Subject: Gripper for our manipulation arms

Hello,

Our group studies how robots handle fragile and unfamiliar objects. We need a force-controlled parallel jaw gripper with tactile fingers. We would build it in our own lab with hand tools, about 20 a year for ourselves and partner groups.

It should take objects from 10 to 85 mm wide, including round and delicate ones. We want to command the grip from 2 N up to 22 N held continuously, with short peaks of 45 N on objects of 15 mm and more, all measured 10 mm above the fingertips. It has to carry 1 kg in short, slow moves. Each jaw should travel at 75 mm/s when free. We also want to shift a held 40 mm object 10 mm to either side without moving the arm.

Each finger needs a touch-sensing area of at least 55 x 20 mm, with measuring points no more than 2.5 mm apart.

The gripper bolts to an ISO 9409-1-50-4-M6 tool flange. From flange to fingertips it may be 230 mm at most, and 260 mm wide at most, leaving out loose cables. With its camera it may weigh 1.1 kg. The camera is the depth camera that we already own: 90 x 25 x 25 mm, 72 g, with two M3 holes 45 mm apart in its back and a USB-C socket. It must see both fingertips.

The cell supplies 12 V at 3 A, already fused and switched by the stop relay, and a host computer with USB. The room is dry and indoors. Fingers will get damaged, so we must be able to change one without readjusting the drive. Please tell us what happens to a held object when the power is cut.

Regards,
The manipulation group

The designer's answer:

**What the grip asks of the structure**

The worst load is 45 N at a fingertip. The tool point lies 129 mm below the rail's face, so each jaw's guide sees 45 × 0.135 = 6 N m, counted from the belt that pulls it. A 1 kg object weighs 9.8 N. On bare polyimide pads, with friction of about 0.3, two pads at 22 N hold 2 × 0.3 × 22 = 13 N. That is too near the weight, so each pad wears a silicone skin 0.5 mm thick.

**One motor for each jaw**

One motor with linked jaws would centre every object, but it could not shift one sideways. Each jaw therefore gets its own drive, and the controller does the centring.

Swinging arms straight on the servos would be simple, but the fingertips would move in arcs and the force would change with the angle. A screw would need a lead of about 74 mm to reach 75 mm/s at 61 rpm. A printed rack would bring backlash each time the force reverses. A toothed belt has little play and allows a large travel per turn.

Both jaws run on one size 12 miniature rail, 200 mm long. From the middle outward, each half needs 1.8 mm to the carriage, 45.4 mm of carriage and 47.8 mm of stroke, 95 mm in all. The long carriage bears about 36 N m against the 6 N m needed. Servos placed outside the stops would make the gripper about 256 mm wide, almost the whole limit. They stand above the rail's ends instead, and the frame is 230 mm long. Its height follows from them: 8 mm of rail, a 47 mm servo pocket and 2 mm of roof give 57 mm.

The second drive is the first turned half round, so the belts run on opposite sides of the beam.

**Torque, belt and shafts**

The pulley has 28 grooves at 3 mm pitch: 84 mm a turn on a pitch radius of 13.4 mm. The servo stalls at 1.5 N m.

- 22 N needs 22 × 0.0134 = 0.29 N m, a fifth of stall.
- 45 N needs 0.60 N m, two fifths.
- 61 rpm gives 61 × 84 / 60 = 85 mm/s.

The drive pulley sits on the servo's horn with no outboard bearing, so the belt must run close to the horn. With the servo's face flush with the beam, it would pull 11.5 mm out, and a 45 N grip would tilt the horn with 0.52 N m, more than the 0.4 N m I allow for such a servo. Each servo therefore stands 4 mm out from the beam toward its belt, and the pulley is only 16 mm long: 45 × 7.5 mm = 0.34 N m. The continuous 22 N tilts the horn with 0.17 N m. Each belt run is set to 10 N, which tilts it with 20 × 7.5 mm = 0.15 N m. The thin wall behind the pulley starts 0.9 mm beyond the open jaw.

When a jaw closes, the belt pulls the idler with 2 × 45 = 90 N. On a shaft held at one end, that would prise at the plastic seat with 90 × 13.5 mm = 1.2 N m. An arm of the frame therefore holds the far end of the 4 mm shaft.

The belt is an open length. Both ends curl into toothed slots in the finger holder, so no clamp plates are needed. To tension it, the servo slides 1.75 mm in its pocket, more than the 1.5 mm that one belt tooth makes. A screw in the end wall draws it out, and two case screws lock it.

**Fingers that give**

Rigid fingers would touch a round object along a line. Each finger is a fin ray: a 2 mm gripping wall, a curved back and 15 slanted ribs of 1.8 mm, printed in an elastomer resin of Shore 50 D. The estimated stiffness is 7 N/mm at the tool point. This matters because the jaws cannot drive past the point where the pads meet. On a 10 mm object each finger can bend 5 mm, good for 35 N; on 15 mm it can bend 7.5 mm, good for 52 N.

**Feeling the force**

At 2 N the servo needs under 2% of its stall torque, which friction in a 258.5:1 gear train can hide. Drive level alone can't set a gentle grip, so the pads correct it. Each pad has 32 × 12 points at 2 mm pitch over 64 × 25 mm, with a resistive film between two electrode sheets.

**Making twenty a year**

At this volume no piece earns a mould. Frame, camera bracket, pulleys, holders and board covers are filament prints in PETG, laid so that a critical face prints upward, the layers run along the load or, on the pulleys, the teeth stand upright. Bearing seats, shaft seats and pilot bores are reamed or drilled afterwards.

The adapter is different. Its two lugs carry everything but the camera and its bracket, and a knock could split filament lugs between their layers, so it is sintered in PA12. Each M6 flange bolt stands on a steel sleeve 0.3 mm shorter than the plastic is thick. The head squeezes the plastic first, then keeps its preload on steel.

Servos, rail, carriages, bearings, belts, tactile pads, silicone sheet for their skins and fasteners are bought. The readout boards are etched and assembled as circuit boards.

**Wires on moving jaws**

Each pad's tails wrap round the fingertip and run up the finger's back to a coupler. A ribbon leads on to a readout board on the holder's cheek away from the camera. Only one thin USB lead then leaves each jaw. The board's cover pinches it, and a tie holds it at the frame. The leads reach even if one jaw is pushed 90 mm while the other stands open. The servo bus crosses the beam through a slot and runs in three hooks. The power inlet is keyed apart from the USB sockets.

**Putting it together, and changing a finger**

Inserts and nuts go into the frame first, then the rail with both carriages. Servos, pulleys and idlers follow, then the holders. The belts go on with the servos slid inward and are tensioned. Fingers, pads, skins, boards and covers come next. The adapter and camera bracket are bolted to the arm; the frame then pushes onto the lugs and takes two cross bolts.

To change a finger, take off the board cover, unplug the ribbon and remove three screws. The belt is not touched.

**Checked against the request**

- Opening, 85 mm: met, 95.6 mm between the pads.
- 22 N continuous from 10 mm: met on torque, 0.29 N m of 1.5, but not yet shown for the fingers. Their resin creeps under a held load, and each must keep 22 / 5 = 4.4 N/mm of its estimated 7. Hold a printed one at 22 N, and thicken its ribs if it gives more than 5 mm; servo heating is to be tested.
- 45 N peak from 15 mm: met on torque, 0.60 N m of 1.5. The fingers need 45 / 7.5 = 6 N/mm, too near an estimated 7 to be sure, so measure this too and stiffen them if they fall short. The servo's output bearing sees 0.34 N m against the 0.4 I allow, which its maker must confirm. Use the peak briefly, and test the bearing's life.
- Grip from 2 N: to be tested, because of gear friction.
- 1 kg: to be tested, in slow moves. On bare pads the friction margin would be only 13.2 / 9.8 = 1.35 at 22 N, with the load centred on the pads. The silicone skins must bring friction to at least 0.45, for 2 × 0.45 × 22 = 19.8 N, the twofold margin usual for grippers. Measure it on the objects to be carried, and test how the skins dull the touch at 2 N.
- Speed, 75 mm/s: met, 85 mm/s free.
- Sideways shift: met; the pads then stand 30 and 10 mm from the middle, within their range of 0 to 47.8 mm.
- Touch area and pitch: met, 64 × 25 mm at 2 mm.
- Flange to fingertips, 230 mm: met, 204.8 mm.
- Width, 260 mm: met, 230 mm.
- Mass, 1.1 kg: to be weighed. The first budget was 830 g, but the model comes to about 950 g with its filament prints partly hollow, and with every print solid it would come close to the limit.
- Flange: met, with two opposite M6 holes and the locating dowel.
- Camera view: met for the picture. The fingertips lie about 11° off the line of sight, inside a half field of about 21°, and with the jaws open about 16° to the side, inside about 34°. They are only some 170 mm from the lens, so depth readings there are to be tested.
- Supply: met, 2 × 1.4 = 2.8 A with both servos stalled.
- Host with USB: camera and pads plug in, but the servos can't yet. Their bus leaves by the power inlet and needs a USB adapter, which isn't in the model.
- Finger change without readjusting the drive: met.
- Build with hand tools, 20 a year: met for assembly; the printed pieces and boards come from a shop.
- Power cut: there is no brake, so a held object may drop. Two brakes would hardly release on the 3 − 2.8 = 0.2 A that stalled servos leave, so the cell needs a guard that keeps people from under a held object.

One more trade-off remains: belts and rail are open to dust. Nothing mechanical stops a jaw at the middle, so the controller must. It also has to cap the drive: at stall a jaw would pull 1.5 / 0.0134 = 112 N and tilt the horn with 0.84 N m, twice what I allow. Both limits stay open until they are set and tried.

**Objects that may fall**

The guard belongs to the cell and is not in the model that follows. The guard and the friction test of the skins hold up the gripper's release, as a falling object can hurt someone.

design.py (build123d, millimetres) builds the pieces and their assembly, and ends with product, the parts list, where each made piece names the folder of its shop programs. Its other words: bodies: what moves as one, the first standing still; joins: how the copies of a body hold; joints: a tree, each at 0 in the pose drawn; flexible: thin and springy; stops: copies that meet at the end of a range; couples: gears, screws, belts and cables; cables: drawn only; order: each copy with the way it comes from, and how far; show: about six seconds of the product at work; stands: false if it is held, hung or bolted down; mounted: what a wall, door or bench holds; hosted: borne by the machine named in part_of; part_of: the larger machine; in_place: wound, tied or threaded where it sits; yearly: how many are made in a year; spec: the ratings, loads, sizes and flows of such a product; drives: what moves each axis; tools: tool points with their payload; tolerances: datums, sizes and fits that matter, by piece. Part 1 of 2:

FILE: design.py
"""Force-controlled parallel jaw gripper: two servos, two belts, one rail, two fin-ray fingers with tactile pads, and a wrist camera.

X runs along the rail, the camera is on the -Y side, and heights count from the rail's face toward the arm.
Sizes are those of the right jaw and its drive; the left ones are the same, turned half round Z, but for the pads' wiring, which lies on the far side of both.
"""

import math

from build123d import *


JAW_X = 43  # each gripping face from the middle
PLAY = 0.25  # on each side of a bought part in a printed pocket
PUSH = 0.3  # in all, where a part is pushed into a printed slot
LEAD_IN = 0.5
PLUG_GRIP = 0.04  # by which a plug is thicker than its socket

# Fasteners, by thread: head diameter, key (ISO 4762); across flats, height (ISO 4032); clearance hole
CAP_HEAD = {2: (3.8, 1.5), 2.5: (4.5, 2), 3: (5.5, 2.5), 5: (8.5, 4)}
NUT = {3: (5.5, 2.4), 5: (8, 4.7)}
CLEAR = {2: 2.4, 2.5: 2.9, 3: 3.4, 6: 6.6}
BUTTON_HEAD = {2.5: (4.7, 1.4, 1.5), 6: (10.5, 3.3, 4)}  # ISO 7380: diameter, height, key
LOCK_NUT_H = 4  # ISO 10511 M3
WASHER_D, WASHER_BORE, WASHER_T = 8, 2.7, 0.6  # ISO 10673 M2.5, large
INSERT = {3: (4, 5.7), 5: (6, 7)}  # heat-set: hole, length
NUT_GRIP = 0.08  # by which a pressed nut is wider than its pocket

# Rail and carriage: MGN12H
RAIL_L, RAIL_W, RAIL_H, RAIL_WAIST = 200, 12, 8, 10
RAIL_PITCH, RAIL_HOLES, RAIL_HOLE, RAIL_BORE, RAIL_SINK = 25, 8, 3.5, 6, 4.5
RETAINER_Z, RETAINER_W, RETAINER_DEEP = 3, 0.5, 0.4  # groove for the wire that keeps the balls in
RAIL_SCREWS = 6  # the outermost holes lie under the servos and stay empty
CARRIAGE_L, CARRIAGE_W, CARRIAGE_H, BLOCK_L, WIPER_T = 45.4, 27, 10, 32.4, 1.2
CARRIAGE_TOP, CAP_L, WIPER_TAP = -5, (CARRIAGE_L - BLOCK_L) / 2 - WIPER_T, 3.5
CARRIAGE_HOLES, CARRIAGE_TAP = 20, 3.5
RELIEF_W, RELIEF_DEEP, OIL_HOLE = 13, 0.3, 2  # the sunk band between its two seats, and the oil hole in each end
CARRIAGE_X = CARRIAGE_L / 2 + 0.5  # from the gripping face; the pads' skins meet 2.4 before the carriages would
WIPER_SCREWS, WIPER_SCREW_Z, WIPER_SCREW_D, WIPER_SCREW_L, WIPER_HEAD_D, WIPER_HEAD_H = 14, -2.2, 1.6, 9, 3.2, 0.6

# Servo: Dynamixel XL430-W250
SERVO_W, SERVO_L, SERVO_D, SERVO_NOSE, SERVO_CORNER = 28.5, 46.5, 34, 11.25, 2
SERVO_TAIL = SERVO_L - SERVO_NOSE
SERVO_HOLES_X, SERVO_HOLES_Y, SERVO_TAP = 11, (-8, 32), 4
SIDE_HOLES_Y, SIDE_HOLES_Z, END_HOLES_APART = (4, 28), (-11, -23), 16  # in the case's flanks and ends
CORNER_BLOCK, CORNER_BLOCK_T, SEAM = 6, 4, 0.3  # a spacer block sits in each front corner
SERVO_STEP, SERVO_WELL, SERVO_SCREW_SINK = 1.5, 7, 4  # the back: nose, cable well and screw seats below the cover
CASE_SCREW = (4.6, 1.6, 2.5, 20)  # head's diameter and height, thread, length
WELL_Y0, WELL_Y1 = 8.5, 20
BUS_SOCKET = (10.2, 13.8)
BUS_PLUG_W, BUS_PLUG_L, BUS_PLUG_H, BUS_PLUG_SUNK, BUS_PITCH = 3.8, 9.5, 7, 4, 2.5  # JST EH, three ways
LAMP_W, LAMP_H, LAMP_D = 8, 2.5, 2.5
BUSH_D, BUSH_BORE, BUSH_L = 4, 2.5, 4
HORN_D, HORN_T, HORN_PCD, HORN_BOSS, HORN_SUNK = 20.5, 2, 16, 8, 2

# Belt and pulleys: 3 mm pitch, round teeth
BELT_PITCH, BELT_W, BELT_BACK, BELT_LAND, TOOTH_H, TOOTH_W = 3, 10, 0.8, 0.38, 1.15, 1.8
BELT_Y = 16.5  # its nearer edge from the middle plane
# Each servo slides in its pocket, by more than the 1.5 that one belt tooth makes: a screw in the end wall draws it out, and its two case screws lock it.
# They are in before the belt, and keep the servo square while it slides; once they are tight, the screw in the wall is eased a quarter turn.
# A run is set to 10 N (the upper one then sounds about 60 Hz), which tilts the horn with 0.15 N m of the 0.4 that such servos bear
SLACKEN, TIGHTEN = 1, 0.75
TEETH, GROOVE_D, GROOVE_SUNK = 28, 2, 0.25
PITCH_R = TEETH * BELT_PITCH / (2 * math.pi)
FLANGE_D, FLANGE_T = 27.5, 2
PULLEY_L, PULLEY_BORE, PULLEY_SINK_D, PULLEY_FLOOR = 16, 8.1, 4.6, 4.5
PILOT_LEAD_IN = 0.75  # onto the horn's boss
HOLE_TURN = 180 / TEETH  # the horn screws lie under teeth
IDLER_L, IDLER_SEAT = 22, 8.93
BEARING_BORE, BEARING_D, BEARING_W, BEARING_FLANGE, BEARING_LIP, INNER_RING_D = 4, 9, 4, 10.3, 1, 5.6  # F684ZZ
SHAFT_L, SHAFT_SEAT, SHAFT_END = 40, 3.97, 37.5  # the shaft is h8, so that the inner rings slide on
SHAFT_SCREW_D, SHAFT_SCREW_L, SHAFT_SCREW_KEY = 5, 5, 2.5  # ISO 4026; keeps the shaft from creeping out

# Frame
FRAME_L, FRAME_TOP, BEAM_T, WALL = 230, 57, 16, 2.5
BEAM_Z, END_BLOCK_X = 5.5, 95
AXIS_Z = RAIL_H + PLAY + SERVO_NOSE
SERVO_Y = 12  # the servo's front face from the middle plane; the belt then pulls only 7.5 out from the horn
DRIVE_X, IDLER_X = 97.5, -67.5
END_WALL_Y, END_WALL_TOP, END_HOLE_D = 26, 36, 5
END_HOLE_Y, END_HOLE_Z = -SERVO_Y - SIDE_HOLES_Z[0], AXIS_Z + SIDE_HOLES_Y[0]
END_HOLE_X = FRAME_L / 2 - BUTTON_HEAD[2.5][1]  # the screw's seat
BELT_ROOM = 0.8  # between the tightest belt and the end wall, which is hollowed there so that a slack one slips over the pulley's flange
SERVO_PLATE_T = 4  # the servo's two screws clamp it at 0.2 N m, through captive washers that bridge the slots
WEB_T, WEB_HOLE, WEB_X = 1.5, 21.5, 80.5  # behind the drive pulley; it ties the end block to beam and wall, and starts clear of the open jaw
ARM_W, ARM_Y, ARM_T, ARM_ROOT_Z, ARM_TIP_Z, ARM_HOLE = 23.5, 40, 5, 40, 7.5, 3.2
HOUSING_X = ARM_W / 2 - IDLER_X
IDLER_Y = (BEAM_T / 2 + ARM_Y - ARM_T - IDLER_L) / 2  # the idler's nearer face
THRUST_D, THRUST_PLAY = 5.8, 0.3  # bosses that locate the inner rings
WINDOWS, WINDOW_Z0, WINDOW_Z1 = ((12.5, 13), (51.5, 16)), 14, 32  # middle, width
BOSS_L, BOSS_FACE_L, BOSS_Y, BOSS_Z, BOSS_SLOPE = 50, 41, 13, 44.5, 0.5
# Each cross bolt's head reaches through to its lug and clamps it on the front wall of its slot, an eighth of a turn past snug
CROSS_X, CROSS_Z, CROSS_HOLE = 15, 51, 5.1
WIRE_SLOT_W, WIRE_SLOT_H, WIRE_Z = 11, 5, 37  # passes a bus plug through the beam
HOOKS, HOOK_PITCH, HOOK_W, HOOK_H, HOOK_Y, HOOK_SLOT = 3, 30, 9, 9, 11.5, 2  # keep the bus wires off the far belt
LEDGE_W, LEDGE_Y, LEDGE_T, LEDGE_H = 16, 39, 2.5, 12  # ribbed ledges hold the sockets for the arm's leads outside the far belt
ARM_SOCKETS_X, ARM_SOCKET_Y = (-48, -34.5, 48), 32  # left pad, right pad, power
TAB_W, TAB_T, TAB_WAIST, TAB_END = 6, 4, 4, 35  # each pad's lead is tied to a tab under its socket
TIE_Z, TIE_W, TIE_T, TIE_HEAD = 38.5, 2.5, 1, (5, 3.6, 4.7)
ARM_SOCKET_W, ARM_SOCKET_D, ARM_SOCKET_L, ARM_SOCKET_PROUD, ARM_SOCKET_KEY, BARB = 8, 5, 12, 3, 2, 0.6

# Adapter: ISO 9409-1-50-4-M6. It is sintered in nylon, as a knock on a jaw would split filament lugs between their layers
ADAPTER_D, ADAPTER_T, FLANGE_PCD, ADAPTER_SINK_D = 63, 8, 50, 12
DOWEL_D, DOWEL_L, DOWEL_SEAT, DOWEL_SUNK, DOWEL_ANGLE = 6, 10, 5.93, 5, 45  # clocks it on the flange, shut in between the two
# Each flange bolt, at 5 N m, first squeezes the plastic and then stands on a steel sleeve, which keeps its preload
SLEEVE_D, SLEEVE_SEAT, SLEEVE_SLIP, FRONT_SLEEVE_L, REAR_SLEEVE_L = 8.5, 8.43, 8.6, 11, 4
SLEEVE_NIP, NIP_BAND = 0.3, 0.2  # by which the plastic is thicker than its sleeve is long, and what its faces may stray
ADAPTER_SINK = ADAPTER_T - REAR_SLEEVE_L - SLEEVE_NIP
PIN_D, PIN_L, PIN_SEAT, PIN_SUNK, PIN_ANGLE = 3, 8, 2.93, 5, -50  # with the front sleeve it squares the camera bracket
PIN_SLOT = (4, 3.1)
DRILL_POINT = 118
LUG_W, LUG_T, LUG_H = 20, 6, 13

# Camera bracket and RealSense D435
TILT = 10
BRACKET_X0, BRACKET_X1, BRACKET_Y, BRACKET_EDGE, BRACKET_R = -15, 65, 77, 4, 2.5
BRACKET_FLOOR, CAMERA_SCREW_GRIP = FRONT_SLEEVE_L + SLEEVE_NIP - ADAPTER_T, 7
BRACKET_GAP = 0.5  # between its thin edge and the frame's boss
BRACKET_POCKET = (32, 14, 9)  # behind the camera
CAMERA_X, CAMERA_Y = 32.5, 64  # the colour lens lies in the middle plane
CAMERA_L, CAMERA_H, CAMERA_D, CAMERA_FRONT, CAMERA_SEAM = 90, 25, 25, 22.5, 4
CAMERA_HOLES, CAMERA_TAP = 45, 4
GLASS_RIM, GLASS_T, LENS_SUNK = 1, 4, 3
LENSES = ((-32.5, 7, 0), (-17.5, 10, 0), (11.5, 11, 7), (32.5, 10, 0))  # place, window's height, its extra length
VENT_PANEL_L, VENT_PANEL_W, VENT_PITCH, VENTS, VENT_FIRST, VENT_L, VENT_OPEN, VENT_W = 59, 12, 3, 8, 6, 8.5, 5.5, 1.5
TRIPOD_Z, TRIPOD_D, TRIPOD_SEAT = 10, 6.35, 9.5  # 1/4-20
PINHOLE_AT, PINHOLE_D = (-15, 3), 0.8
PORT_X, PORT_Z = 41, 3.8
USB_SHELL, USB_GRIP, USB_NECK, USB_CABLE = (8.3, 2.5, 6), (11, 7, 20), 5, 5.5  # USB-C

# Finger holder
HOLDER_L, HOLDER_W, CHEEK_KNEE, CHEEK_TOE, CHEEK_FOOT, CHEEK_R = 40, 36, -28, 11.5, -61, 4.5
ROOT_Z = -16
FINGER_SCREWS = ((5, -20), (35, -20), (35, -55))
HEX_AF, HEX_DEEP = 5.8, 3
HOLDER_SCREW_GRIP, SINK_D = 5, 5.9
CLAMP_W, CLAMP_TOP, CLAMP_FOOT, CLAMP_BACK, CLAMP_R = 21, 21.5, -15, 12, 8
CURL_R, CURLS_APART, CURL_TEETH, SLOT_GRIP = 7.6, 19, 7, 0.02  # the slack belt's ends push snugly into toothed slots
CURL_FIRST = 2  # along the curl to its first tooth, so that 133 pitches lie between the two ends
CURL_Z = AXIS_Z - PITCH_R + CURL_R

# Fin-ray finger: from its root, x outward from the gripping face
# The printers here run no TPU filament, so it is printed in a rubber-like polyurethane resin, Shore 50 D, modulus 100 MPa
# It gives 7 N/mm at the tool point: the closed jaws put 22 N on a part 6 thick, and 45 N on one 13 thick
FINGER_L, FINGER_W, FINGER_ROOT, TIP_R = 123, 26, 39.5, 1.2
BACK_MID = (28.5, -64)
FRONT_WALL, RIB_T, ROOT_T, EYE_R, FINGER_HOLE = 2, 1.8, 9, 4.5, 3.2
CELLS_ROOT, CELLS_MID, CELLS_TIP = 32.5, (22.6, -64), -117
ROOT_POCKET = (22, 22, 7)  # lightens the root from above
RIBS = ((13.5, 3), (17.5, 6), (21.5, 9), (25.5, 13), (29.5, 17), (34, 21), (39, 25), (43.5, 29), (49, 33), (54.5, 38), (61, 43), (69, 48), (77.5, 52),
        (88, 55), (100.5, 55))  # depth at the front wall, slope

# Tactile pad: 32 x 12 points
PAD_L, PAD_W, PAD_ROWS, PAD_COLUMNS, PAD_PITCH = 64, 25, 32, 12, 2
SHEET_T, FILM_T, STRIPE_GAP, STRIPE_T, COVER_L = 0.2, 0.4, 0.5, 0.04, 74
PAD_T = 2 * SHEET_T + FILM_T
SKIN_T = 0.5  # silicone on the pad, for friction
TAIL_WRAP, TAIL_FAN, RIBBON_W, RIBBON_T = 150, 6, 13.8, 0.2
ROW_LANE, COLUMN_LANE = (-11.8, 4.7), (5.3, 11.8)  # the two tails lie side by side: 32 and 12 ways of 0.5 pitch
COUPLER_L, COUPLER_W, COUPLER_T, ZIF_L, ZIF_H, ZIF_GRIP = 17, 25, 0.8, 5, 2, 3
# Each tail's coupler (x, y, z, lean), and the x at which its ribbon is folded toward the far side
RIGHT_TAIL = ((29, 5, -84, 17), 47)
LEFT_TAIL = ((42, -5, -67, 34), 52)  # the top of its bow is folded, to lead it the short way round the holder
FOLD_R, RIBBON_R = 1, 4

# Readout board: it lies on the far cheek of each holder, shut in by a cover, under the two outer finger screws' nuts
BOARD_IN, BOARD_OUT, BOARD_H, BOARD_T, BOARD_R, BOARD_HOLE = 27, 5, 43, 1.6, 2, 3.2
BOARD_CUT = 13  # the inner corners are cut off
BOARD_CORNERS = [(x, way * y) for way in (1, -1) for x, y in ((BOARD_OUT, BOARD_H / 2), (BOARD_CUT - BOARD_IN, BOARD_H / 2), (-BOARD_IN, BOARD_H / 2 - BOARD_CUT))[::way]]
BOARD_X, BOARD_Z = FINGER_SCREWS[1][0], (FINGER_SCREWS[1][1] + FINGER_SCREWS[2][1]) / 2
BOARD_HOLES = FINGER_SCREWS[1][1] - FINGER_SCREWS[2][1]
HEX_FLOOR = HOLDER_W / 2 - HEX_DEEP
BOARD_Y = HOLDER_W / 2
COVER_H, COVER_WALL, COVER_BOSS, COVER_FLOOR = 5, 1.2, 9, 1.2
RIBBON_SOCKET, RIBBON_SOCKET_AT, RIBBON_GRIP = (3.2, 15.3, 1), (1.5, 4.5), 2  # Hirose FH26, 45 ways; its mouth faces outward
LEAD_SOCKET, LEAD_SOCKET_AT = (4.25, 6, 2.9), (-15.5, -4.5)  # JST SH, four ways; its mouth faces inward
LEAD_PLUG, LEAD_PLUG_SUNK = (5, 5, 2), 3
LEAD_D, LEAD_PINCH, SADDLE_L, SADDLE_W = 2.2, 0.2, 5, 7  # a saddle in the cover pinches the lead on the board, and takes its flexing off the plug
LEAD_Y = 34  # the right lead hangs in this plane, 4 behind all that the left jaw and its drive carry
LEAD_BOW_Y = 41  # and the left one behind that
INLINE_PLUG, INLINE_AT, INLINE_SLOPE = (16, 6, 4), (11, LEAD_Y, -5.5), 33

HANG = FINGER_L + PAD_T - ROOT_Z  # the rail's face above the fingertips
CLOSE = JAW_X - PAD_T - SKIN_T  # travel until the pads' skins meet
OPEN = END_BLOCK_X - JAW_X - CARRIAGE_X - CARRIAGE_L / 2  # and until the carriage meets the end block
ON_BASE = (Align.CENTER, Align.CENTER, Align.MIN)
UNDER_TOP = (Align.CENTER, Align.CENTER, Align.MAX)


def block(xs, ys, zs, mode=Mode.ADD):
    """A box between two values on each axis."""
    with Locations(tuple(sum(span) / 2 for span in (xs, ys, zs))):
        Box(*(abs(b - a) for a, b in (xs, ys, zs)), mode=mode)


def across(width):
    return -width / 2, width / 2


def facing_camera(x, y, z):
    """A place whose Z points to -Y and whose Y points up."""
    return Location((x, y, z), (90, 0, 0))


def facing_away(x, y, z):
    """A place whose Z points to +Y."""
    return Location((x, y, z), (-90, 0, 0))


def facing_down(x, y, z):
    return Location((x, y, z), (180, 0, 0))


def bore(d, depth, lead_in=0.0):
    """A flat-bottomed hole down the Z of the current places, with a chamfered mouth."""
    Cylinder(d / 2, depth, align=UNDER_TOP, mode=Mode.SUBTRACT)
    if lead_in:
        Cone(d / 2, d / 2 + lead_in, lead_in, align=UNDER_TOP, mode=Mode.SUBTRACT)


def pocket(length, width, depth):
    """A rectangular pocket down the Z of the current places, with a chamfered mouth."""
    with BuildPart(mode=Mode.PRIVATE) as room:
        for z, flare in ((0, 2 * LEAD_IN), (-LEAD_IN, 0), (-depth, 0)):
            with BuildSketch(Plane.XY.offset(z)):
                Rectangle(length + flare, width + flare)
        loft(ruled=True)
    add(room.part, mode=Mode.SUBTRACT)


def bevel(length, at, turn=0):
    """Chamfers a square edge about that point; the edge lies along X, or is turned so far toward Z."""
    with Locations(Location(at, (0, turn, 0))):
        Box(length, LEAD_IN * math.sqrt(2), LEAD_IN * math.sqrt(2), rotation=(45, 0, 0), mode=Mode.SUBTRACT)


def servo_slot(d, depth):
    """A hole down the Z of the current places, drawn out along X by the servo's travel."""
    with BuildPart(mode=Mode.PRIVATE) as slot:
        with BuildSketch():
            with Locations(((TIGHTEN - SLACKEN) / 2, 0)):
                SlotCenterToCenter(TIGHTEN + SLACKEN, d)
        extrude(amount=-depth)
    add(slot.part, mode=Mode.SUBTRACT)


def hexagon(af, depth, turn=0, lead_in=0.0):
    """A hexagon prism below z = 0, for key sockets and nut pockets."""
    with BuildPart(mode=Mode.PRIVATE) as prism:
        for z, flare in [(0, lead_in)] * bool(lead_in) + [(-lead_in, 0), (-depth, 0)]:
            with BuildSketch(Plane.XY.offset(z)):
                RegularPolygon(af / 2 + flare, 6, major_radius=False, rotation=turn)
        loft(ruled=True)
    return prism.part


# ---------------------------------------------------------------- printed pieces

def make_frame():
    half, side = FRAME_L / 2, BEAM_T / 2
    pocket_x = (DRIVE_X - SERVO_W / 2 - SLACKEN - PLAY, DRIVE_X + SERVO_W / 2 + TIGHTEN)
    pocket_l, pocket_h = pocket_x[1] - pocket_x[0], SERVO_L + 2 * PLAY
    arm_x = (-HOUSING_X, ARM_W - HOUSING_X)
    thrust = IDLER_Y - BEARING_LIP - THRUST_PLAY - side
    with BuildPart() as frame:
        block(across(FRAME_L), across(BEAM_T), (BEAM_Z, FRAME_TOP))
        # Boss round the adapter's lugs, sloping out of both faces
        for y, foot, length in ((-BOSS_Y, BOSS_SLOPE, BOSS_FACE_L), (-side, 0, BOSS_L), (side, 0, BOSS_L), (BOSS_Y, BOSS_SLOPE, BOSS_FACE_L)):
            with BuildSketch(Plane.XZ.offset(y)):
                with Locations((0, FRAME_TOP)):
                    Rectangle(length, FRAME_TOP - BOSS_Z - foot, align=(Align.CENTER, Align.MAX))
        loft(ruled=True)
        with PolarLocations(0, 2):
            block((END_BLOCK_X, half), across(BEAM_T), (0, BEAM_Z))  # stops the carriage
            block((half - WALL, half), (-END_WALL_Y, END_WALL_Y), (RAIL_H, END_WALL_TOP))  # end wall, guards the pulley
            block((half - WALL, half), (0, END_WALL_Y), (RAIL_H, FRAME_TOP))
            block((HOUSING_X, half), (0, END_WALL_Y), (ARM_ROOT_Z, FRAME_TOP))  # servo housing
            block((HOUSING_X, half), (-SERVO_Y - SERVO_PLATE_T, 0), (END_WALL_TOP, FRAME_TOP))  # the plate that the servo is screwed to
            block(arm_x, (-ARM_Y, 0), (ARM_ROOT_Z, FRAME_TOP))  # idler arm
            block(arm_x, (-ARM_Y, ARM_T - ARM_Y), (ARM_TIP_Z, FRAME_TOP))
            with Locations(facing_camera(IDLER_X, -side, AXIS_Z), facing_away(IDLER_X, ARM_T - ARM_Y, AXIS_Z)):
                Cone(THRUST_D / 2 + thrust, THRUST_D / 2, thrust, align=ON_BASE)
            block((WEB_X, half), (-SERVO_Y - WEB_T, 0), (BEAM_Z, AXIS_Z - WEB_HOLE / 2))
            block((DRIVE_X, half), (-SERVO_Y - WEB_T, 0), (BEAM_Z, END_WALL_TOP))
            with Locations(facing_away(DRIVE_X, -SERVO_Y, AXIS_Z)):
                servo_slot(WEB_HOLE, WEB_T)
        for x in ARM_SOCKETS_X:
            with BuildSketch(Plane.YZ.offset(x)):
                Polygon((side, FRAME_TOP), (side, FRAME_TOP - LEDGE_H), (LEDGE_Y, FRAME_TOP - LEDGE_T), (LEDGE_Y, FRAME_TOP), align=None)
            extrude(amount=LEDGE_W / 2, both=True)
        with Locations([(x, 0, FRAME_TOP) for x in ARM_SOCKETS_X]):
            block(across(LEDGE_W - 2 * LEDGE_T), (side, LEDGE_Y), (-LEDGE_H, -LEDGE_T), Mode.SUBTRACT)
            with Locations((0, ARM_SOCKET_Y, 0)):
                Box(ARM_SOCKET_W + PUSH, ARM_SOCKET_D + PUSH, LEDGE_T, align=UNDER_TOP, mode=Mode.SUBTRACT)
        with BuildSketch(Plane.XZ.offset(-LEDGE_Y)):
            with Locations([(x, 0) for x in ARM_SOCKETS_X[:2]]):
                tab = ((LEDGE_W, FRAME_TOP), (LEDGE_W, FRAME_TOP - LEDGE_T), (TAB_W, TIE_Z + TIE_W), (TAB_W, TAB_END))
                Polygon(*[(way * width / 2, z) for way in (1, -1) for width, z in tab[::-way]], align=None)
                with Locations([(way * (TAB_WAIST + TAB_W) / 4, TIE_Z) for way in (1, -1)]):
                    Rectangle((TAB_W - TAB_WAIST) / 2, TIE_W + 2 * PLAY, mode=Mode.SUBTRACT)
        extrude(amount=TAB_T)
        for k in range(HOOKS):  # they open up and down in turn, so that the wires stay in
            with Locations(Location(((k - HOOKS // 2) * HOOK_PITCH, HOOK_Y, WIRE_Z), (0, 180 * k, 0))):
                block(across(HOOK_W), (-HOOK_Y, 2 * HOOK_SLOT), across(HOOK_H))
                block(across(HOOK_W), across(HOOK_SLOT), (HOOK_SLOT - HOOK_H / 2, HOOK_H), Mode.SUBTRACT)
        with PolarLocations(0, 2):
            with Locations(facing_away(sum(pocket_x) / 2, END_WALL_Y, RAIL_H + pocket_h / 2)):
                pocket(pocket_l, pocket_h, END_WALL_Y + SERVO_Y)
            bevel(pocket_l, (sum(pocket_x) / 2, side, RAIL_H))
            bevel(ARM_ROOT_Z - RAIL_H, (pocket_x[0], side, (ARM_ROOT_Z + RAIL_H) / 2), 90)
            with GridLocations(2 * SERVO_HOLES_X, 1, 2, 1):
                with Locations(facing_camera(DRIVE_X, -SERVO_Y - SERVO_PLATE_T, AXIS_Z + SERVO_HOLES_Y[1])):
                    servo_slot(CLEAR[2.5], SERVO_PLATE_T)
            with Locations(Location((half, END_HOLE_Y, END_HOLE_Z), (0, 90, 0))):
                CounterBoreHole(CLEAR[2.5] / 2, END_HOLE_D / 2, half - END_HOLE_X, WALL)
            with Locations(facing_camera(DRIVE_X + TIGHTEN, -END_WALL_Y, AXIS_Z)):
                bore(2 * (PITCH_R + BELT_BACK + BELT_ROOM), END_WALL_Y - SERVO_Y - WEB_T)
            with Locations(facing_away(IDLER_X, side, AXIS_Z)):  # the idler's shaft is pressed in from the other side
                bore(INSERT[SHAFT_SCREW_D][0], side, LEAD_IN)
            with Locations(facing_away(IDLER_X, 0, AXIS_Z)):
                bore(SHAFT_SEAT, SHAFT_END + LEAD_IN, LEAD_IN)
                bore(ARM_HOLE, ARM_Y)
            for x, width in WINDOWS:
                block((x - width / 2, x + width / 2), across(BEAM_T), (WINDOW_Z0, WINDOW_Z1), Mode.SUBTRACT)
        with Locations((IDLER_X, 0, WIRE_Z)):
            Box(WIRE_SLOT_W, BEAM_T, WIRE_SLOT_H, mode=Mode.SUBTRACT)
        # Rail seat: MGN12, with holes for heat-set inserts
        with Locations(facing_down(0, 0, 0)):
            pocket(RAIL_L + 2 * PLAY, RAIL_W + PUSH, RAIL_H)
        for y in across(RAIL_W + PUSH):
            bevel(2 * END_BLOCK_X, (0, y, BEAM_Z))
        with GridLocations(RAIL_PITCH, 1, RAIL_SCREWS, 1):
            with Locations(facing_down(0, 0, RAIL_H)):
                bore(INSERT[3][0], WINDOW_Z0 - RAIL_H + LEAD_IN, LEAD_IN)
        # Cross bolts: heads on the far side, nuts pressed in toward the camera
        with GridLocations(2 * CROSS_X, 1, 2, 1):
            with Locations((0, PUSH / 2, FRAME_TOP)):  # slots for the lugs, with all their play behind them
                pocket(LUG_W + 2 * PLAY, LUG_T + PUSH, LUG_H + LEAD_IN)
            with Locations(facing_away(0, BOSS_Y, CROSS_Z)):
                bore(CROSS_HOLE, 2 * BOSS_Y)
                bore(CAP_HEAD[5][0] + 2 * PLAY, BOSS_Y, LEAD_IN)
            with Locations(facing_camera(0, -BOSS_Y, CROSS_Z)):
                add(hexagon(NUT[5][0] - NUT_GRIP, BOSS_Y - side, 0, LEAD_IN), mode=Mode.SUBTRACT)
        bevel(BOSS_L, (0, -BOSS_Y, FRAME_TOP))  # passes the camera bracket's edge
    return frame.part


def make_adapter():
    """Its underside is z = 0."""
    with BuildPart() as adapter:
        Cylinder(ADAPTER_D / 2, ADAPTER_T, align=ON_BASE)
        with GridLocations(2 * CROSS_X, 1, 2, 1):
            Box(LUG_W, LUG_T, LUG_H, align=UNDER_TOP)
        chamfer(adapter.edges().group_by(Axis.Z)[0] + adapter.edges().group_by(Axis.Z)[-1], LEAD_IN)
        with GridLocations(2 * CROSS_X, 1, 2, 1):
            with Locations(facing_away(0, LUG_T / 2, CROSS_Z - FRAME_TOP)):
                bore(CROSS_HOLE, LUG_T)
        with GridLocations(1, FLANGE_PCD, 1, 2):  # ISO 9409-1-50-4-M6
            with Locations(facing_down(0, 0, 0)):
                bore(ADAPTER_SINK_D, ADAPTER_SINK)
            with Locations((0, 0, ADAPTER_T)):
                bore(SLEEVE_SEAT, ADAPTER_T, LEAD_IN / 2)
        for place, seat, depth in ((dowel_place(ADAPTER_T), DOWEL_SEAT, DOWEL_SUNK), (pin_place(0), PIN_SEAT, PIN_SUNK)):
            with Locations(place):
                bore(seat, depth, LEAD_IN)
                with Locations((0, 0, -depth)):
                    Cone(0, seat / 2, seat / 2 / math.tan(math.radians(DRILL_POINT / 2)), align=UNDER_TOP, mode=Mode.SUBTRACT)
    return adapter.part


def dowel_place(z):
    return Rot(0, 0, DOWEL_ANGLE) * Pos(FLANGE_PCD / 2, 0, z)


def pin_place(z):
    """On the bolt circle; Z points down."""
    return Rot(0, 0, PIN_ANGLE) * facing_down(FLANGE_PCD / 2, 0, z)


def wedge_depth(y):
    """The camera bracket's thickness at y from the middle plane."""
    return BRACKET_EDGE + (y - BOSS_Y) * math.tan(math.radians(TILT))


def camera_seat():
    """The middle of the camera's back on the bracket; Z is the line of sight."""
    return Location((CAMERA_X, -CAMERA_Y, -wedge_depth(CAMERA_Y)), (180 + TILT, 0, 0))


def make_camera_bracket():
    """A wedge under the adapter, located by the front sleeve, squared by a pin and held by the front flange bolt. Its top is z = 0."""
    edge, bolt, pin = BOSS_Y + BRACKET_GAP, Vector(0, -FLANGE_PCD / 2), pin_place(0).position
    with BuildPart() as bracket:
        with BuildSketch(Plane.YZ.offset(BRACKET_X0)) as wedge:
            Polygon((-edge, 0), (-BRACKET_Y, 0), (-BRACKET_Y, -wedge_depth(BRACKET_Y)), (-edge, -wedge_depth(edge)), align=None)
            chamfer(wedge.vertices().group_by(Axis.X)[-1].sort_by(Axis.Y)[0], LEAD_IN)
        extrude(amount=BRACKET_X1 - BRACKET_X0)
        thick_end = bracket.faces().sort_by(Axis.Y)[0]
        sloping = [e for e in bracket.edges() if e.length > CAMERA_HOLES and e.center().Y < -FLANGE_PCD / 2 and e.center().Z < -BRACKET_EDGE]
        fillet(set(thick_end.edges() + sloping), BRACKET_R)
        with Locations(bolt):
            bore(SLEEVE_SLIP, BRACKET_FLOOR, LEAD_IN)
            with Locations((0, 0, -BRACKET_FLOOR)):
                bore(ADAPTER_SINK_D, ADAPTER_T)
        with Locations(Location(tuple(pin), (0, 0, (90 + PIN_ANGLE) / 2))):  # the pin's slot points at the sleeve
            pocket(*PIN_SLOT, PIN_L - PIN_SUNK + PUSH)
        with Locations(camera_seat()):  # D435: two M3, 45 apart
            pocket(*BRACKET_POCKET)
            with GridLocations(CAMERA_HOLES, 1, 2, 1):
                bore(CLEAR[3], CAMERA_SCREW_GRIP)
                with Locations((0, 0, -CAMERA_SCREW_GRIP)):
                    bore(SINK_D, CAMERA_H)
    return bracket.part


def toothed_wheel(length):
    """A pulley's body with both flanges, standing on z = 0."""
    tips = PITCH_R - BELT_LAND
    with BuildPart(mode=Mode.PRIVATE) as wheel:
        with BuildSketch():
            Circle(tips)
            with PolarLocations(tips - GROOVE_SUNK + GROOVE_D / 2, TEETH):
                SlotCenterToCenter(GROOVE_D, GROOVE_D, mode=Mode.SUBTRACT)
        extrude(amount=length)
        with Locations((0, 0, 0), (0, 0, length - FLANGE_T)):
            Cylinder(FLANGE_D / 2, FLANGE_T, align=ON_BASE)
        rims = wheel.edges().filter_by(GeomType.CIRCLE).filter_by(lambda e: e.radius > PITCH_R).sort_by(Axis.Z)
        chamfer(rims[1:3], LEAD_IN)  # guides the belt in
    return wheel.part


def make_drive_pulley():
    """z = 0 lies on the horn: four M2 on its 16 circle, and a pilot for its boss."""
    with BuildPart() as pulley:
        add(toothed_wheel(PULLEY_L))
        with Locations(facing_down(0, 0, 0)):
            bore(PULLEY_BORE, PULLEY_L, PILOT_LEAD_IN)
        with Locations((0, 0, PULLEY_L)):
            with PolarLocations(HORN_PCD / 2, 4, HOLE_TURN):
                CounterBoreHole(CLEAR[2] / 2, PULLEY_SINK_D / 2, PULLEY_L - PULLEY_FLOOR)
    return pulley.part


def make_idler(seat=IDLER_SEAT):
    """One bore seats both flanged bearings."""
    with BuildPart() as idler:
        add(toothed_wheel(IDLER_L))
        with Locations(facing_down(0, 0, 0), (0, 0, IDLER_L)):
            bore(seat, IDLER_L / 2, LEAD_IN / 2)
    return idler.part


def curl_angle(k):
    """Degrees round a belt end's curl to its tooth k."""
    return math.degrees((CURL_FIRST + k * BELT_PITCH) / CURL_R)


def make_holder():
    """x counts outward from the gripping face."""
    middle, belt_edge = HOLDER_L / 2, BELT_Y + BELT_W + PLAY
    clamp_x = (middle - CLAMP_W / 2, middle + CLAMP_W / 2)
    clear = CARRIAGE_W / 2 + LEAD_IN
    back, land = CURL_R + BELT_BACK - SLOT_GRIP, CURL_R - BELT_LAND + SLOT_GRIP
    with BuildPart() as mouth:  # the lead-in of a belt slot
        Cone(back, back + LEAD_IN, LEAD_IN, align=UNDER_TOP)
        Cone(land, land - LEAD_IN, LEAD_IN, align=UNDER_TOP, mode=Mode.SUBTRACT)
    with BuildPart() as holder:
        with BuildSketch(Plane.XZ) as cheek:
            Polygon((0, CARRIAGE_TOP), (0, CHEEK_KNEE), (HOLDER_L - CHEEK_TOE, CHEEK_FOOT), (HOLDER_L, CHEEK_FOOT), (HOLDER_L, CARRIAGE_TOP), align=None)
            fillet(cheek.vertices().sort_by(Axis.Y)[:3], CHEEK_R)
        extrude(amount=HOLDER_W / 2, both=True)
        block((0, HOLDER_L), across(FINGER_W + PUSH), (CHEEK_FOOT, ROOT_Z), Mode.SUBTRACT)
        fork = holder.faces().filter_by(Axis.Y).sort_by(Axis.Y)[1:3]
        chamfer([e for e in fork.edges() if e.center().Z < ROOT_Z - LEAD_IN], LEAD_IN)
        # The arm that reaches past the carriage to the belt
        over = CARRIAGE_TOP + CARRIAGE_H + LEAD_IN
        with BuildSketch(Plane.YZ.offset(clamp_x[0])) as arm:
            Polygon((-belt_edge, CLAMP_FOOT), (-clear, CLAMP_FOOT), (-clear, over), (-CLAMP_BACK, over), (-CLAMP_BACK, CLAMP_TOP), (-belt_edge, CLAMP_TOP), align=None)
            fillet(arm.vertices().group_by(Axis.Y)[0].sort_by(Axis.X)[0], CLAMP_R)
        extrude(amount=CLAMP_W)
        with BuildSketch(Plane.XZ.offset(BELT_Y)):
            for x, way in zip(across(CURLS_APART), (1, -1)):
                with Locations((middle + x, CURL_Z)):
                    Circle(back)
                    Rectangle(CURLS_APART / 2, CLAMP_TOP - CURL_Z, align=(Align.CENTER, Align.MIN))  # the slot opens at the top
                    Circle(land, mode=Mode.SUBTRACT)
                    with PolarLocations(CURL_R - BELT_LAND - GROOVE_SUNK, CURL_TEETH + 1, way * curl_angle(-1) - 90, way * (curl_angle(CURL_TEETH) - curl_angle(-1))):
                        Circle(GROOVE_D / 2)
        extrude(amount=BELT_W + PLAY, mode=Mode.SUBTRACT)
        with Locations([facing_camera(middle + x, -belt_edge, CURL_Z) for x in across(CURLS_APART)]):
            add(mouth.part, mode=Mode.SUBTRACT)
        # Carriage screws: MGN12H, 20 x 20
        with Locations(facing_down(CARRIAGE_X, 0, ROOT_Z)):
            with GridLocations(CARRIAGE_HOLES, CARRIAGE_HOLES, 2, 2):
                bore(CLEAR[3], CARRIAGE_TOP - ROOT_Z)
                bore(SINK_D, CARRIAGE_TOP - ROOT_Z - HOLDER_SCREW_GRIP)
        # Finger screws: a hexagon pocket on each side takes a head or a nut
        for x, z in FINGER_SCREWS:
            with Locations(facing_camera(x, -HOLDER_W / 2, z), facing_away(x, HOLDER_W / 2, z)):
                bore(CLEAR[3], HOLDER_W / 2)
                add(hexagon(HEX_AF, HEX_DEEP, 30, PUSH), mode=Mode.SUBTRACT)
    return holder.part


def tip_point(radius, angle):
    """A point about the fingertip's centre, so many degrees round from the gripping face."""
    return TIP_R - radius * math.cos(math.radians(angle)), TIP_R - FINGER_L - radius * math.sin(math.radians(angle))


def make_finger():
    """A fin ray: a flat gripping wall and a curved back, joined by ribs that lean more toward the tip. Its root is z = 0."""
    eyes = [(x, z - ROOT_Z) for x, z in FINGER_SCREWS]
    with BuildSketch() as cells:
        with BuildLine():
            Polyline((FRONT_WALL, CELLS_TIP), (FRONT_WALL, -ROOT_T), (CELLS_ROOT, -ROOT_T))
            ThreePointArc((CELLS_ROOT, -ROOT_T), CELLS_MID, (FRONT_WALL, CELLS_TIP))
        make_face()
        for depth, slope in RIBS:
            with Locations((FRONT_WALL, -depth)):
                Rectangle(2 * FINGER_ROOT, RIB_T, rotation=-slope, mode=Mode.SUBTRACT)
        fillet(cells.vertices(), 0.4)
    with BuildPart() as finger:
        with BuildSketch(Plane.XZ):
            with BuildLine():
                Polyline((FINGER_ROOT, 0), (0, 0), tip_point(TIP_R, 0))
                ThreePointArc(tip_point(TIP_R, 0), tip_point(TIP_R, 90), tip_point(TIP_R, TAIL_WRAP))
                ThreePointArc(tip_point(TIP_R, TAIL_WRAP), BACK_MID, (FINGER_ROOT, 0))
            make_face()
            with Locations(eyes[-1]):
                Circle(EYE_R)
            add(cells.sketch, mode=Mode.SUBTRACT)
            with Locations(eyes):
                Circle(FINGER_HOLE / 2, mode=Mode.SUBTRACT)
        extrude(amount=FINGER_W / 2, both=True)
        chamfer(finger.edges().group_by(Axis.Z)[-1].filter_by(Axis.X), LEAD_IN)
        with Locations((HOLDER_L / 2, 0, 0)):
            pocket(*ROOT_POCKET)
    return finger.part


def board_outline():
    with BuildSketch(mode=Mode.PRIVATE) as outline:
        Polygon(*BOARD_CORNERS, align=None)
        fillet(outline.vertices(), BOARD_R)
    return outline.sketch


def make_readout_board():
    """The bare board; its origin lies between the two screws."""
    with BuildPart() as board:
        extrude(board_outline(), BOARD_T)
        with GridLocations(1, BOARD_HOLES, 1, 2):
            Hole(BOARD_HOLE / 2)
    return board.part


def make_board_cover():
    """It stands on the board's rim, z = 0."""
    with BuildPart() as cover:
        extrude(board_outline(), COVER_H)
        chamfer(cover.edges().group_by(Axis.Z)[-1], PUSH)
        with BuildSketch():
            add(board_outline())
            offset(amount=-COVER_WALL)
            with GridLocations(1, BOARD_HOLES, 1, 2):
                Circle(COVER_BOSS / 2, mode=Mode.SUBTRACT)
            with Locations((-BOARD_IN, LEAD_SOCKET_AT[1])):
                Rectangle(2 * SADDLE_L, SADDLE_W, mode=Mode.SUBTRACT)
        extrude(amount=COVER_H - COVER_WALL, mode=Mode.SUBTRACT)
        with GridLocations(1, BOARD_HOLES, 1, 2):
            with Locations((0, 0, COVER_H)):
                bore(CLEAR[3], COVER_H)
                add(hexagon(HEX_AF, COVER_H - COVER_FLOOR), mode=Mode.SUBTRACT)
        with Locations((BOARD_OUT, RIBBON_SOCKET_AT[1], 0)):  # the ribbon's way in
            Box(2 * (COVER_WALL + PLAY), RIBBON_W + 2 * LEAD_IN, RIBBON_SOCKET[2], align=ON_BASE, mode=Mode.SUBTRACT)
        with Locations(Location((-BOARD_IN, LEAD_SOCKET_AT[1], LEAD_D / 2 - LEAD_PINCH), (0, -90, 0))):  # the lead's way out, with a flared mouth
            bore(LEAD_D, SADDLE_L, 2 * LEAD_IN)
            block((-LEAD_D, 0), across(LEAD_D), (-SADDLE_L, 0), Mode.SUBTRACT)
    return cover.part


# ---------------------------------------------------------------- belt

SPAN, WRAP = DRIVE_X - IDLER_X, math.pi * PITCH_R
LOOP = 2 * (SPAN + WRAP)
CURL = CURL_FIRST + (CURL_TEETH - 0.5) * BELT_PITCH
BELT_L = LOOP - CURLS_APART + 2 * CURL  # as cut from the roll
TRAVEL_PER_DEGREE = TEETH * BELT_PITCH / 360


def on_arc(x, z, radius, start, run, out):
    angle = math.radians(start) + run / radius
    return x + (radius + out) * math.cos(angle), z + (radius + out) * math.sin(angle)


def on_loop(s, out):
    """The point at s along the pitch line, from the drive pulley's lowest groove, and so far outside it."""
    s %= LOOP
    if s < WRAP:
        return on_arc(DRIVE_X, AXIS_Z, PITCH_R, -90, s, out)
    if s < WRAP + SPAN:
        return DRIVE_X + WRAP - s, AXIS_Z + PITCH_R + out
    if s < LOOP - SPAN:
        return on_arc(IDLER_X, AXIS_Z, PITCH_R, 90, s - WRAP - SPAN, out)
    return DRIVE_X - LOOP + s, AXIS_Z - PITCH_R - out


def toothed_side(path, first, count):
    """Draws so many belt teeth along a path, each with half a land before and after it."""
    land = path(first - BELT_PITCH / 2, -BELT_LAND)
    for s in (first + k * BELT_PITCH for k in range(count)):
        rise, fall = path(s - TOOTH_W / 2, -BELT_LAND), path(s + TOOTH_W / 2, -BELT_LAND)
        Line(land, rise)
        ThreePointArc(rise, path(s, -BELT_LAND - TOOTH_H), fall)
        land = fall
    Line(land, path(first + (count - 0.5) * BELT_PITCH, -BELT_LAND))


def make_belt():
    """The belt's run round both pulleys."""
    # The belt is an open length; as its ends travel along the lower run with the jaw, that run is drawn unbroken through the clamp
    with BuildSketch() as inside:
        with BuildLine():
            toothed_side(on_loop, 0, round(LOOP / BELT_PITCH))
        make_face()
    with BuildPart() as belt:
        with BuildSketch(Plane.XZ.offset(BELT_Y)):
            with Locations(((DRIVE_X + IDLER_X) / 2, AXIS_Z)):
                SlotCenterToCenter(SPAN, 2 * (PITCH_R + BELT_BACK))
            add(inside.sketch, mode=Mode.SUBTRACT)
        extrude(amount=BELT_W)
    return belt.part


def make_belt_end():
    """Each end of the belt, curled up into its toothed slot about the origin."""
    def on_curl(s, out):
        return on_arc(0, 0, CURL_R, -90, s, out)

    start = CURL_FIRST + BELT_PITCH / 2
    with BuildPart() as end:
        with BuildSketch():
            with BuildLine():
                toothed_side(on_curl, CURL_FIRST + BELT_PITCH, CURL_TEETH - 1)
                ThreePointArc(*(on_curl(s, BELT_BACK) for s in (start, CURL / 2, CURL)))
                for s in (start, CURL):
                    Line(on_curl(s, BELT_BACK), on_curl(s, -BELT_LAND))
            make_face()
        extrude(amount=BELT_W / 2, both=True)
    return end.part


# ---------------------------------------------------------------- rail and carriage

def rail_bar(length, play):
    """The rail's section, grown by the play; its face is z = 0."""
    side, waist = RAIL_W / 2 + play, RAIL_WAIST / 2 + play
    with BuildPart(mode=Mode.PRIVATE) as bar:
        with BuildSketch(Plane.YZ):
            Polygon((0, -play), (side - 0.4, -play), (side, 0.4 - play), (side, 1.6), (waist, 2.6), (waist, 3.4), (side, 4.4), (side, RAIL_H), (0, RAIL_H), align=None)
            mirror(about=Plane.YZ)
        extrude(amount=length / 2, both=True)
    return bar.part


def make_rail():
    with BuildPart() as rail:
        add(rail_bar(RAIL_L, 0))
        with Locations([(0, y, RETAINER_Z) for y in across(RAIL_WAIST)]):
            Box(RAIL_L, 2 * RETAINER_DEEP, RETAINER_W, mode=Mode.SUBTRACT)
        with Locations(facing_down(0, 0, 0)):
            with GridLocations(RAIL_PITCH, 1, RAIL_HOLES, 1):
                CounterBoreHole(RAIL_HOLE / 2, RAIL_BORE / 2, RAIL_SINK)
    return rail.part


def carriage_slice(length, inset, deep):
    """A length of the carriage's section round the rail, with holes for the wipers' screws in both ends."""
    with BuildPart(mode=Mode.PRIVATE) as piece:
        with Locations((0, 0, CARRIAGE_TOP + inset)):
            Box(length, CARRIAGE_W - 2 * inset, CARRIAGE_H - inset, align=ON_BASE)
        chamfer(piece.edges().filter_by(Axis.X), 0.4)
        add(rail_bar(length, 0.05), mode=Mode.SUBTRACT)
        with PolarLocations(length / 2, 2):
            with Locations([Location((0, y, WIPER_SCREW_Z), (0, 90, 0)) for y in across(WIPER_SCREWS)]):
                bore(WIPER_SCREW_D, deep)
    return piece.part


def make_carriage():
    with BuildPart() as carriage:
        add(carriage_slice(BLOCK_L, 0, WIPER_TAP))
        with Locations(facing_down(0, 0, CARRIAGE_TOP)):
            with GridLocations(CARRIAGE_HOLES, CARRIAGE_HOLES, 2, 2):
                bore(3, CARRIAGE_TAP)
            Box(BLOCK_L, RELIEF_W, RELIEF_DEEP, align=UNDER_TOP, mode=Mode.SUBTRACT)
    return carriage.part


def carriage_end(length, inset):
    with BuildPart() as end:
        add(carriage_slice(length, inset, length))
        with Locations(Location((length / 2, 0, WIPER_SCREW_Z), (0, 90, 0))):
            bore(OIL_HOLE, length)
    return end.part


def make_carriage_cap():
    return carriage_end(CAP_L, 0.2)


def make_carriage_wiper():
    return carriage_end(WIPER_T, 0.3)


def cross_screw(d, height, shank, length):
    """A pan head screw with a cross recess; the head stands on z = 0."""
    with BuildPart() as head:
        Cylinder(d / 2, height, align=ON_BASE)
        fillet(head.edges().sort_by(Axis.Z)[-1], height / 2)
        Cylinder(shank / 2, length, align=UNDER_TOP)
        with Locations((0, 0, height)):
            for turn in (30, 120):
                Box(d * 0.6, d * 0.15, height * 0.6, rotation=(0, 0, turn), align=UNDER_TOP, mode=Mode.SUBTRACT)
    return head.part


def make_wiper_screw():
    return cross_screw(WIPER_HEAD_D, WIPER_HEAD_H, WIPER_SCREW_D, WIPER_SCREW_L)


# ---------------------------------------------------------------- servo: the output turns about Z, the front face is z = 0

SERVO_CORNERS = [(way * SERVO_HOLES_X, y) for way in (-1, 1) for y in SERVO_HOLES_Y]
SERVO_FLANKS = [Location((way * SERVO_W / 2, y, z), (0, way * 90, 0)) for way in (1, -1) for y in SIDE_HOLES_Y for z in SIDE_HOLES_Z]
NOSE_BACK = SERVO_STEP - SERVO_D

def make_servo_case():
    """Motor, 258.5 : 1 spur train, encoder and driver lie inside."""
    with BuildPart() as seams:
        with Locations((0, SERVO_L / 2 - SERVO_NOSE, 0)):
            with GridLocations(SERVO_W, SERVO_L, 2, 2):
                Box(*(2 * (size + SEAM) for size in (CORNER_BLOCK, CORNER_BLOCK, CORNER_BLOCK_T)))
                Box(2 * CORNER_BLOCK, 2 * CORNER_BLOCK, 2 * CORNER_BLOCK_T, mode=Mode.SUBTRACT)
        block(across(SERVO_W - 2 * SEAM), (SEAM - SERVO_NOSE, SERVO_TAIL - SEAM), (-SERVO_D, -SEAM), Mode.SUBTRACT)
    with BuildPart() as case:
        block(across(SERVO_W), (-SERVO_NOSE, SERVO_TAIL), (-SERVO_D, 0))
        chamfer(case.edges().filter_by(Axis.Z), SERVO_CORNER / 2)
        block(across(SERVO_W), (-SERVO_NOSE, WELL_Y1), (-SERVO_D, NOSE_BACK), Mode.SUBTRACT)
        # Cable well across the back, with its ramp toward the axis
        with BuildSketch(Plane.XY.offset(-SERVO_D)):
            with Locations((0, WELL_Y0)):
                Rectangle(SERVO_W, WELL_Y1 - WELL_Y0, align=(Align.CENTER, Align.MIN))
        extrude(amount=SERVO_WELL, mode=Mode.SUBTRACT)
        with BuildSketch(Plane.XY.offset(-SERVO_D)):
            Polygon((-3, 3), (3, 3), (7, WELL_Y0), (-7, WELL_Y0), align=None)
        extrude(amount=SERVO_STEP + 1.5, mode=Mode.SUBTRACT)
        with BuildSketch(Plane.XY.offset(-SERVO_D)):  # the cover's tongue
            Polygon((-8, WELL_Y1), (-8, WELL_Y1 - 2), (-5.5, WELL_Y1 - 4.5), (5.5, WELL_Y1 - 4.5), (8, WELL_Y1 - 2), (8, WELL_Y1), align=None)
        extrude(amount=SERVO_STEP)
        with BuildSketch(Plane.XY.offset(NOSE_BACK)):  # seat for an idler horn
            for radius in (10.3, 5.3):
                Circle(radius)
                Circle(radius - radius / 7, mode=Mode.SUBTRACT)
            with GridLocations(HORN_PCD, 1, 2, 1):
                Circle(0.6)
        extrude(amount=0.7, mode=Mode.SUBTRACT)
        with BuildSketch(Plane.XY.offset(-SERVO_D)):  # seats of the case screws
            with Locations([(x + math.copysign(1, x), y + math.copysign(1, y)) for x, y in SERVO_CORNERS]):
                RectangleRounded(8, 8, SERVO_CORNER)
        extrude(amount=SERVO_SCREW_SINK, mode=Mode.SUBTRACT)
        with Locations([(way * BUS_SOCKET[0], BUS_SOCKET[1], SERVO_WELL - SERVO_D) for way in (-1, 1)]):
            Box(BUS_PLUG_W - PLUG_GRIP, BUS_PLUG_L - PLUG_GRIP, BUS_PLUG_SUNK, align=ON_BASE, mode=Mode.SUBTRACT)
        block(across(LAMP_W), (-SERVO_NOSE, LAMP_H - SERVO_NOSE), (NOSE_BACK, NOSE_BACK + LAMP_D), Mode.SUBTRACT)
        with Locations(facing_down(0, 0, NOSE_BACK)):
            bore(BUSH_D, BUSH_L)
        with Locations([facing_down(x, y, SERVO_SCREW_SINK - SERVO_D) for x, y in SERVO_CORNERS]):
            bore(*CASE_SCREW[2:])
        bore(HORN_D + 0.2, HORN_SUNK)
        with Locations(SERVO_CORNERS + SERVO_FLANKS):
            bore(2.5, SERVO_TAP)
        for x in across(END_HOLES_APART):
            with Locations(facing_camera(x, -SERVO_NOSE, SIDE_HOLES_Z[0]), facing_away(x, SERVO_TAIL, SIDE_HOLES_Z[0])):
                bore(2.5, SERVO_TAP)
        add(seams.part, mode=Mode.SUBTRACT)
    return case.part


def make_servo_horn():
    with BuildPart() as horn:
        with Locations((0, 0, HORN_T)):
            Cylinder(HORN_D / 2, HORN_T + HORN_SUNK, align=UNDER_TOP)
            Cylinder(HORN_BOSS / 2, HORN_T, align=ON_BASE)
            with PolarLocations(HORN_PCD / 2, 8):
                bore(2, HORN_T + HORN_SUNK)
    return horn.part


def make_servo_screw():
    return cross_screw(*CASE_SCREW)


def make_servo_lamp():
    with BuildPart() as lamp:
        Box(LAMP_W, LAMP_H, LAMP_D, align=(Align.CENTER, Align.MIN, Align.MIN))
        fillet(lamp.edges().group_by(Axis.Z)[0].sort_by(Axis.Y)[0], 1)
    return lamp.part


def sleeve(d, hole, length):
    with BuildPart() as tube:
        Cylinder(d / 2, length, align=ON_BASE)
        Hole(hole / 2)
    return tube.part


def make_servo_bush():
    return sleeve(BUSH_D, BUSH_BORE, BUSH_L)


def make_bus_plug():
    with BuildPart() as plug:
        Box(BUS_PLUG_W, BUS_PLUG_L, BUS_PLUG_H, align=ON_BASE)
        with Locations((0, 0, BUS_PLUG_H)):
            with GridLocations(1, BUS_PITCH, 1, 3):
                Box(2.2, 1.8, 1, align=UNDER_TOP, mode=Mode.SUBTRACT)
    return plug.part


# ---------------------------------------------------------------- camera: its back is z = 0, and it looks along Z

CAMERA_STRAIGHT = CAMERA_L - CAMERA_H
GLASS_H = CAMERA_FRONT - 2 * GLASS_RIM


def make_camera_case():
    r, panel_end = CAMERA_H / 2, CAMERA_SEAM + VENT_PANEL_W
    with BuildSketch() as half:  # half of its section, with the seam of the back cover
        with BuildLine():
            Polyline((0, CAMERA_D), (0, 0), (r - 3, 0))
            RadiusArc((r - 3, 0), (r, 3), -3)
            Polyline((r, 3), (r, CAMERA_SEAM - 0.3), (r - 0.3, CAMERA_SEAM - 0.15), (r, CAMERA_SEAM), (r, TRIPOD_Z))
            TangentArc((r, TRIPOD_Z), (CAMERA_FRONT / 2, CAMERA_D), tangent=(0, 1))
            Line((CAMERA_FRONT / 2, CAMERA_D), (0, CAMERA_D))
        make_face()
    with BuildPart() as case:
        for way in (1, -1):
            section = Plane((way * CAMERA_STRAIGHT / 2, 0, 0), x_dir=(0, -way, 0), z_dir=(-way, 0, 0)) * half.face()
            extrude(section, CAMERA_STRAIGHT, dir=(-way, 0, 0))
            revolve(section, Axis((way * CAMERA_STRAIGHT / 2, 0, 0), (0, 0, 1)), 180)
        with BuildSketch(Plane.XY.offset(CAMERA_D)):
            SlotCenterToCenter(CAMERA_STRAIGHT, GLASS_H)
        extrude(amount=-GLASS_T, mode=Mode.SUBTRACT)
        for way in (1, -1):  # a vent panel on each long side
            side = Plane((0, way * r, 0), x_dir=(-way, 0, 0), z_dir=(0, way, 0))
            with BuildSketch(side) as panel:
                with Locations((0, CAMERA_SEAM)):
                    Rectangle(VENT_PANEL_L, VENT_PANEL_W, align=(Align.CENTER, Align.MIN))
                fillet(panel.vertices().group_by(Axis.Y)[-1], 2.5)
            extrude(amount=-0.7, mode=Mode.SUBTRACT)
            for length, depth in ((VENT_L, 1.3), (VENT_OPEN, 3)):  # each flute is open at its rear end
                with BuildSketch(side):
                    with Locations([(k * (VENT_FIRST + n * VENT_PITCH), (CAMERA_SEAM + panel_end - VENT_L + length) / 2) for k in (-1, 1) for n in range(VENTS)]):
                        SlotOverall(length, VENT_W, rotation=90)
                extrude(amount=-depth, mode=Mode.SUBTRACT)
        with Locations(facing_away(0, r, TRIPOD_Z)):
            bore(TRIPOD_SEAT, 1)
            block(across(TRIPOD_SEAT), (0, TRIPOD_Z - CAMERA_SEAM), (-1, 0), Mode.SUBTRACT)
            bore(TRIPOD_D, 7, 1.5)
        with Locations(facing_away(PINHOLE_AT[0], r, PINHOLE_AT[1])):
            bore(PINHOLE_D, 1)
        block((PORT_X, CAMERA_L), across(CAMERA_H), (0, 2 * PORT_Z), Mode.SUBTRACT)
        with BuildSketch(Plane.YZ.offset(PORT_X)):
            with Locations((0, PORT_Z)):
                SlotOverall(*(size - PLUG_GRIP for size in USB_SHELL[:2]))
        extrude(amount=-USB_SHELL[2], mode=Mode.SUBTRACT)
        with Locations(facing_down(0, 0, 0)):
            with GridLocations(CAMERA_HOLES, 1, 2, 1):
                bore(3, CAMERA_TAP)
    return case.part


def make_camera_glass():
    """Its face is z = 0, with windows for the colour lens, two infrared lenses and the projector."""
    with BuildPart() as glass:
        with BuildSketch():
            SlotCenterToCenter(CAMERA_STRAIGHT, GLASS_H)
        extrude(amount=-GLASS_T)
        with BuildSketch():
            for x, height, extra in LENSES:
                with Locations((x, 0)):
                    SlotCenterToCenter(extra, height) if extra else Circle(height / 2)
        extrude(amount=-LENS_SUNK, mode=Mode.SUBTRACT)
    return glass.part


def make_camera_lens():
    with BuildPart() as lens:
        Cylinder(3, 1.5, align=ON_BASE)
        with Locations((0, 0, 1.5)):
            bore(5.2, 0.3)
            Cone(1.2, 2.3, 1, align=UNDER_TOP, mode=Mode.SUBTRACT)
    return lens.part


def make_camera_plug():
    """Its grip begins at z = 0, and the cable leaves along Z."""
    with BuildPart() as plug:
        with BuildSketch():
            SlotOverall(*USB_SHELL[:2])
        extrude(amount=-USB_SHELL[2])
        with BuildSketch():
            RectangleRounded(*USB_GRIP[:2], 3)
        extrude(amount=USB_GRIP[2])
        with Locations((0, 0, USB_GRIP[2])):
            Cone(USB_GRIP[1] / 2, USB_CABLE / 2 + 0.3, USB_NECK, align=ON_BASE)
    return plug.part


# ---------------------------------------------------------------- tactile pad, in the finger's coordinates

PAD_Z = TIP_R - FINGER_L


def make_pad_film():
    with BuildPart() as film:
        block((-SHEET_T - FILM_T, -SHEET_T), across(PAD_W), (PAD_Z, PAD_Z + PAD_L))
    return film.part


def make_pad_skin():
    with BuildPart() as skin:
        block((-PAD_T - SKIN_T, -PAD_T), across(PAD_W), (PAD_Z, PAD_Z + PAD_L))
    return skin.part


def coupler_place(tail):
    """In the holder's coordinates: the tail enters at the origin and runs along X, and Z points away from the finger."""
    *at, lean = tail[0]
    return Location(tuple(at), (0, lean - 90, 0)) * Rot(180, 0, 0)


def electrode_sheet(tail, lane, under, length):
    """A sheet on the gripping face, with a tail that wraps round the tip and runs up the finger's back into the coupler.
    The inner sheet lies so far under the outer one on the pad, against it round the tip, and beside it from there on."""
    place, outer = Pos(0, 0, -ROOT_Z) * coupler_place(tail), TIP_R + PAD_T - SHEET_T / 2
    first, last = outer - under, outer - min(under, SHEET_T)
    mouth, end = [(p.X, p.Z) for p in ((place * Pos(s, 0, 0)).position for s in (0, ZIF_GRIP))]
    with BuildPart(mode=Mode.PRIVATE) as sheet:
        with BuildSketch(Plane.XZ):
            with BuildLine():
                Line((TIP_R - first, PAD_Z + length), tip_point(first, 0))
                tip = ThreePointArc(*(tip_point(first, angle) for angle in (0, 45, 90)))
                wrap = Spline(tip @ 1, tip_point(last, TAIL_WRAP), tangents=(tip % 1, Vector(0, -1).rotate(Axis.Z, TAIL_WRAP)))
                inside = Line(mouth, end)
                Spline(wrap @ 1, mouth, tangents=(wrap % 1, inside % 0))
            trace(line_width=SHEET_T)
        extrude(amount=PAD_W, both=True)
        with BuildSketch():  # the tail narrows to its lane, and veers toward the far side
            past_tip, veered = 2 * TIP_R + PAD_T, [y + place.position.Y for y in lane]
            edge = ((-2 * PAD_T, across(PAD_W)), (past_tip, across(PAD_W)), (past_tip + TAIL_FAN, lane), (mouth[0] - 1, veered), (end[0] + 1, veered))
            Polygon(*[(x, sides[way < 0]) for way in (1, -1) for x, sides in edge[::way]], align=None)
        extrude(amount=-2 * FINGER_L, mode=Mode.INTERSECT)
    return sheet.part
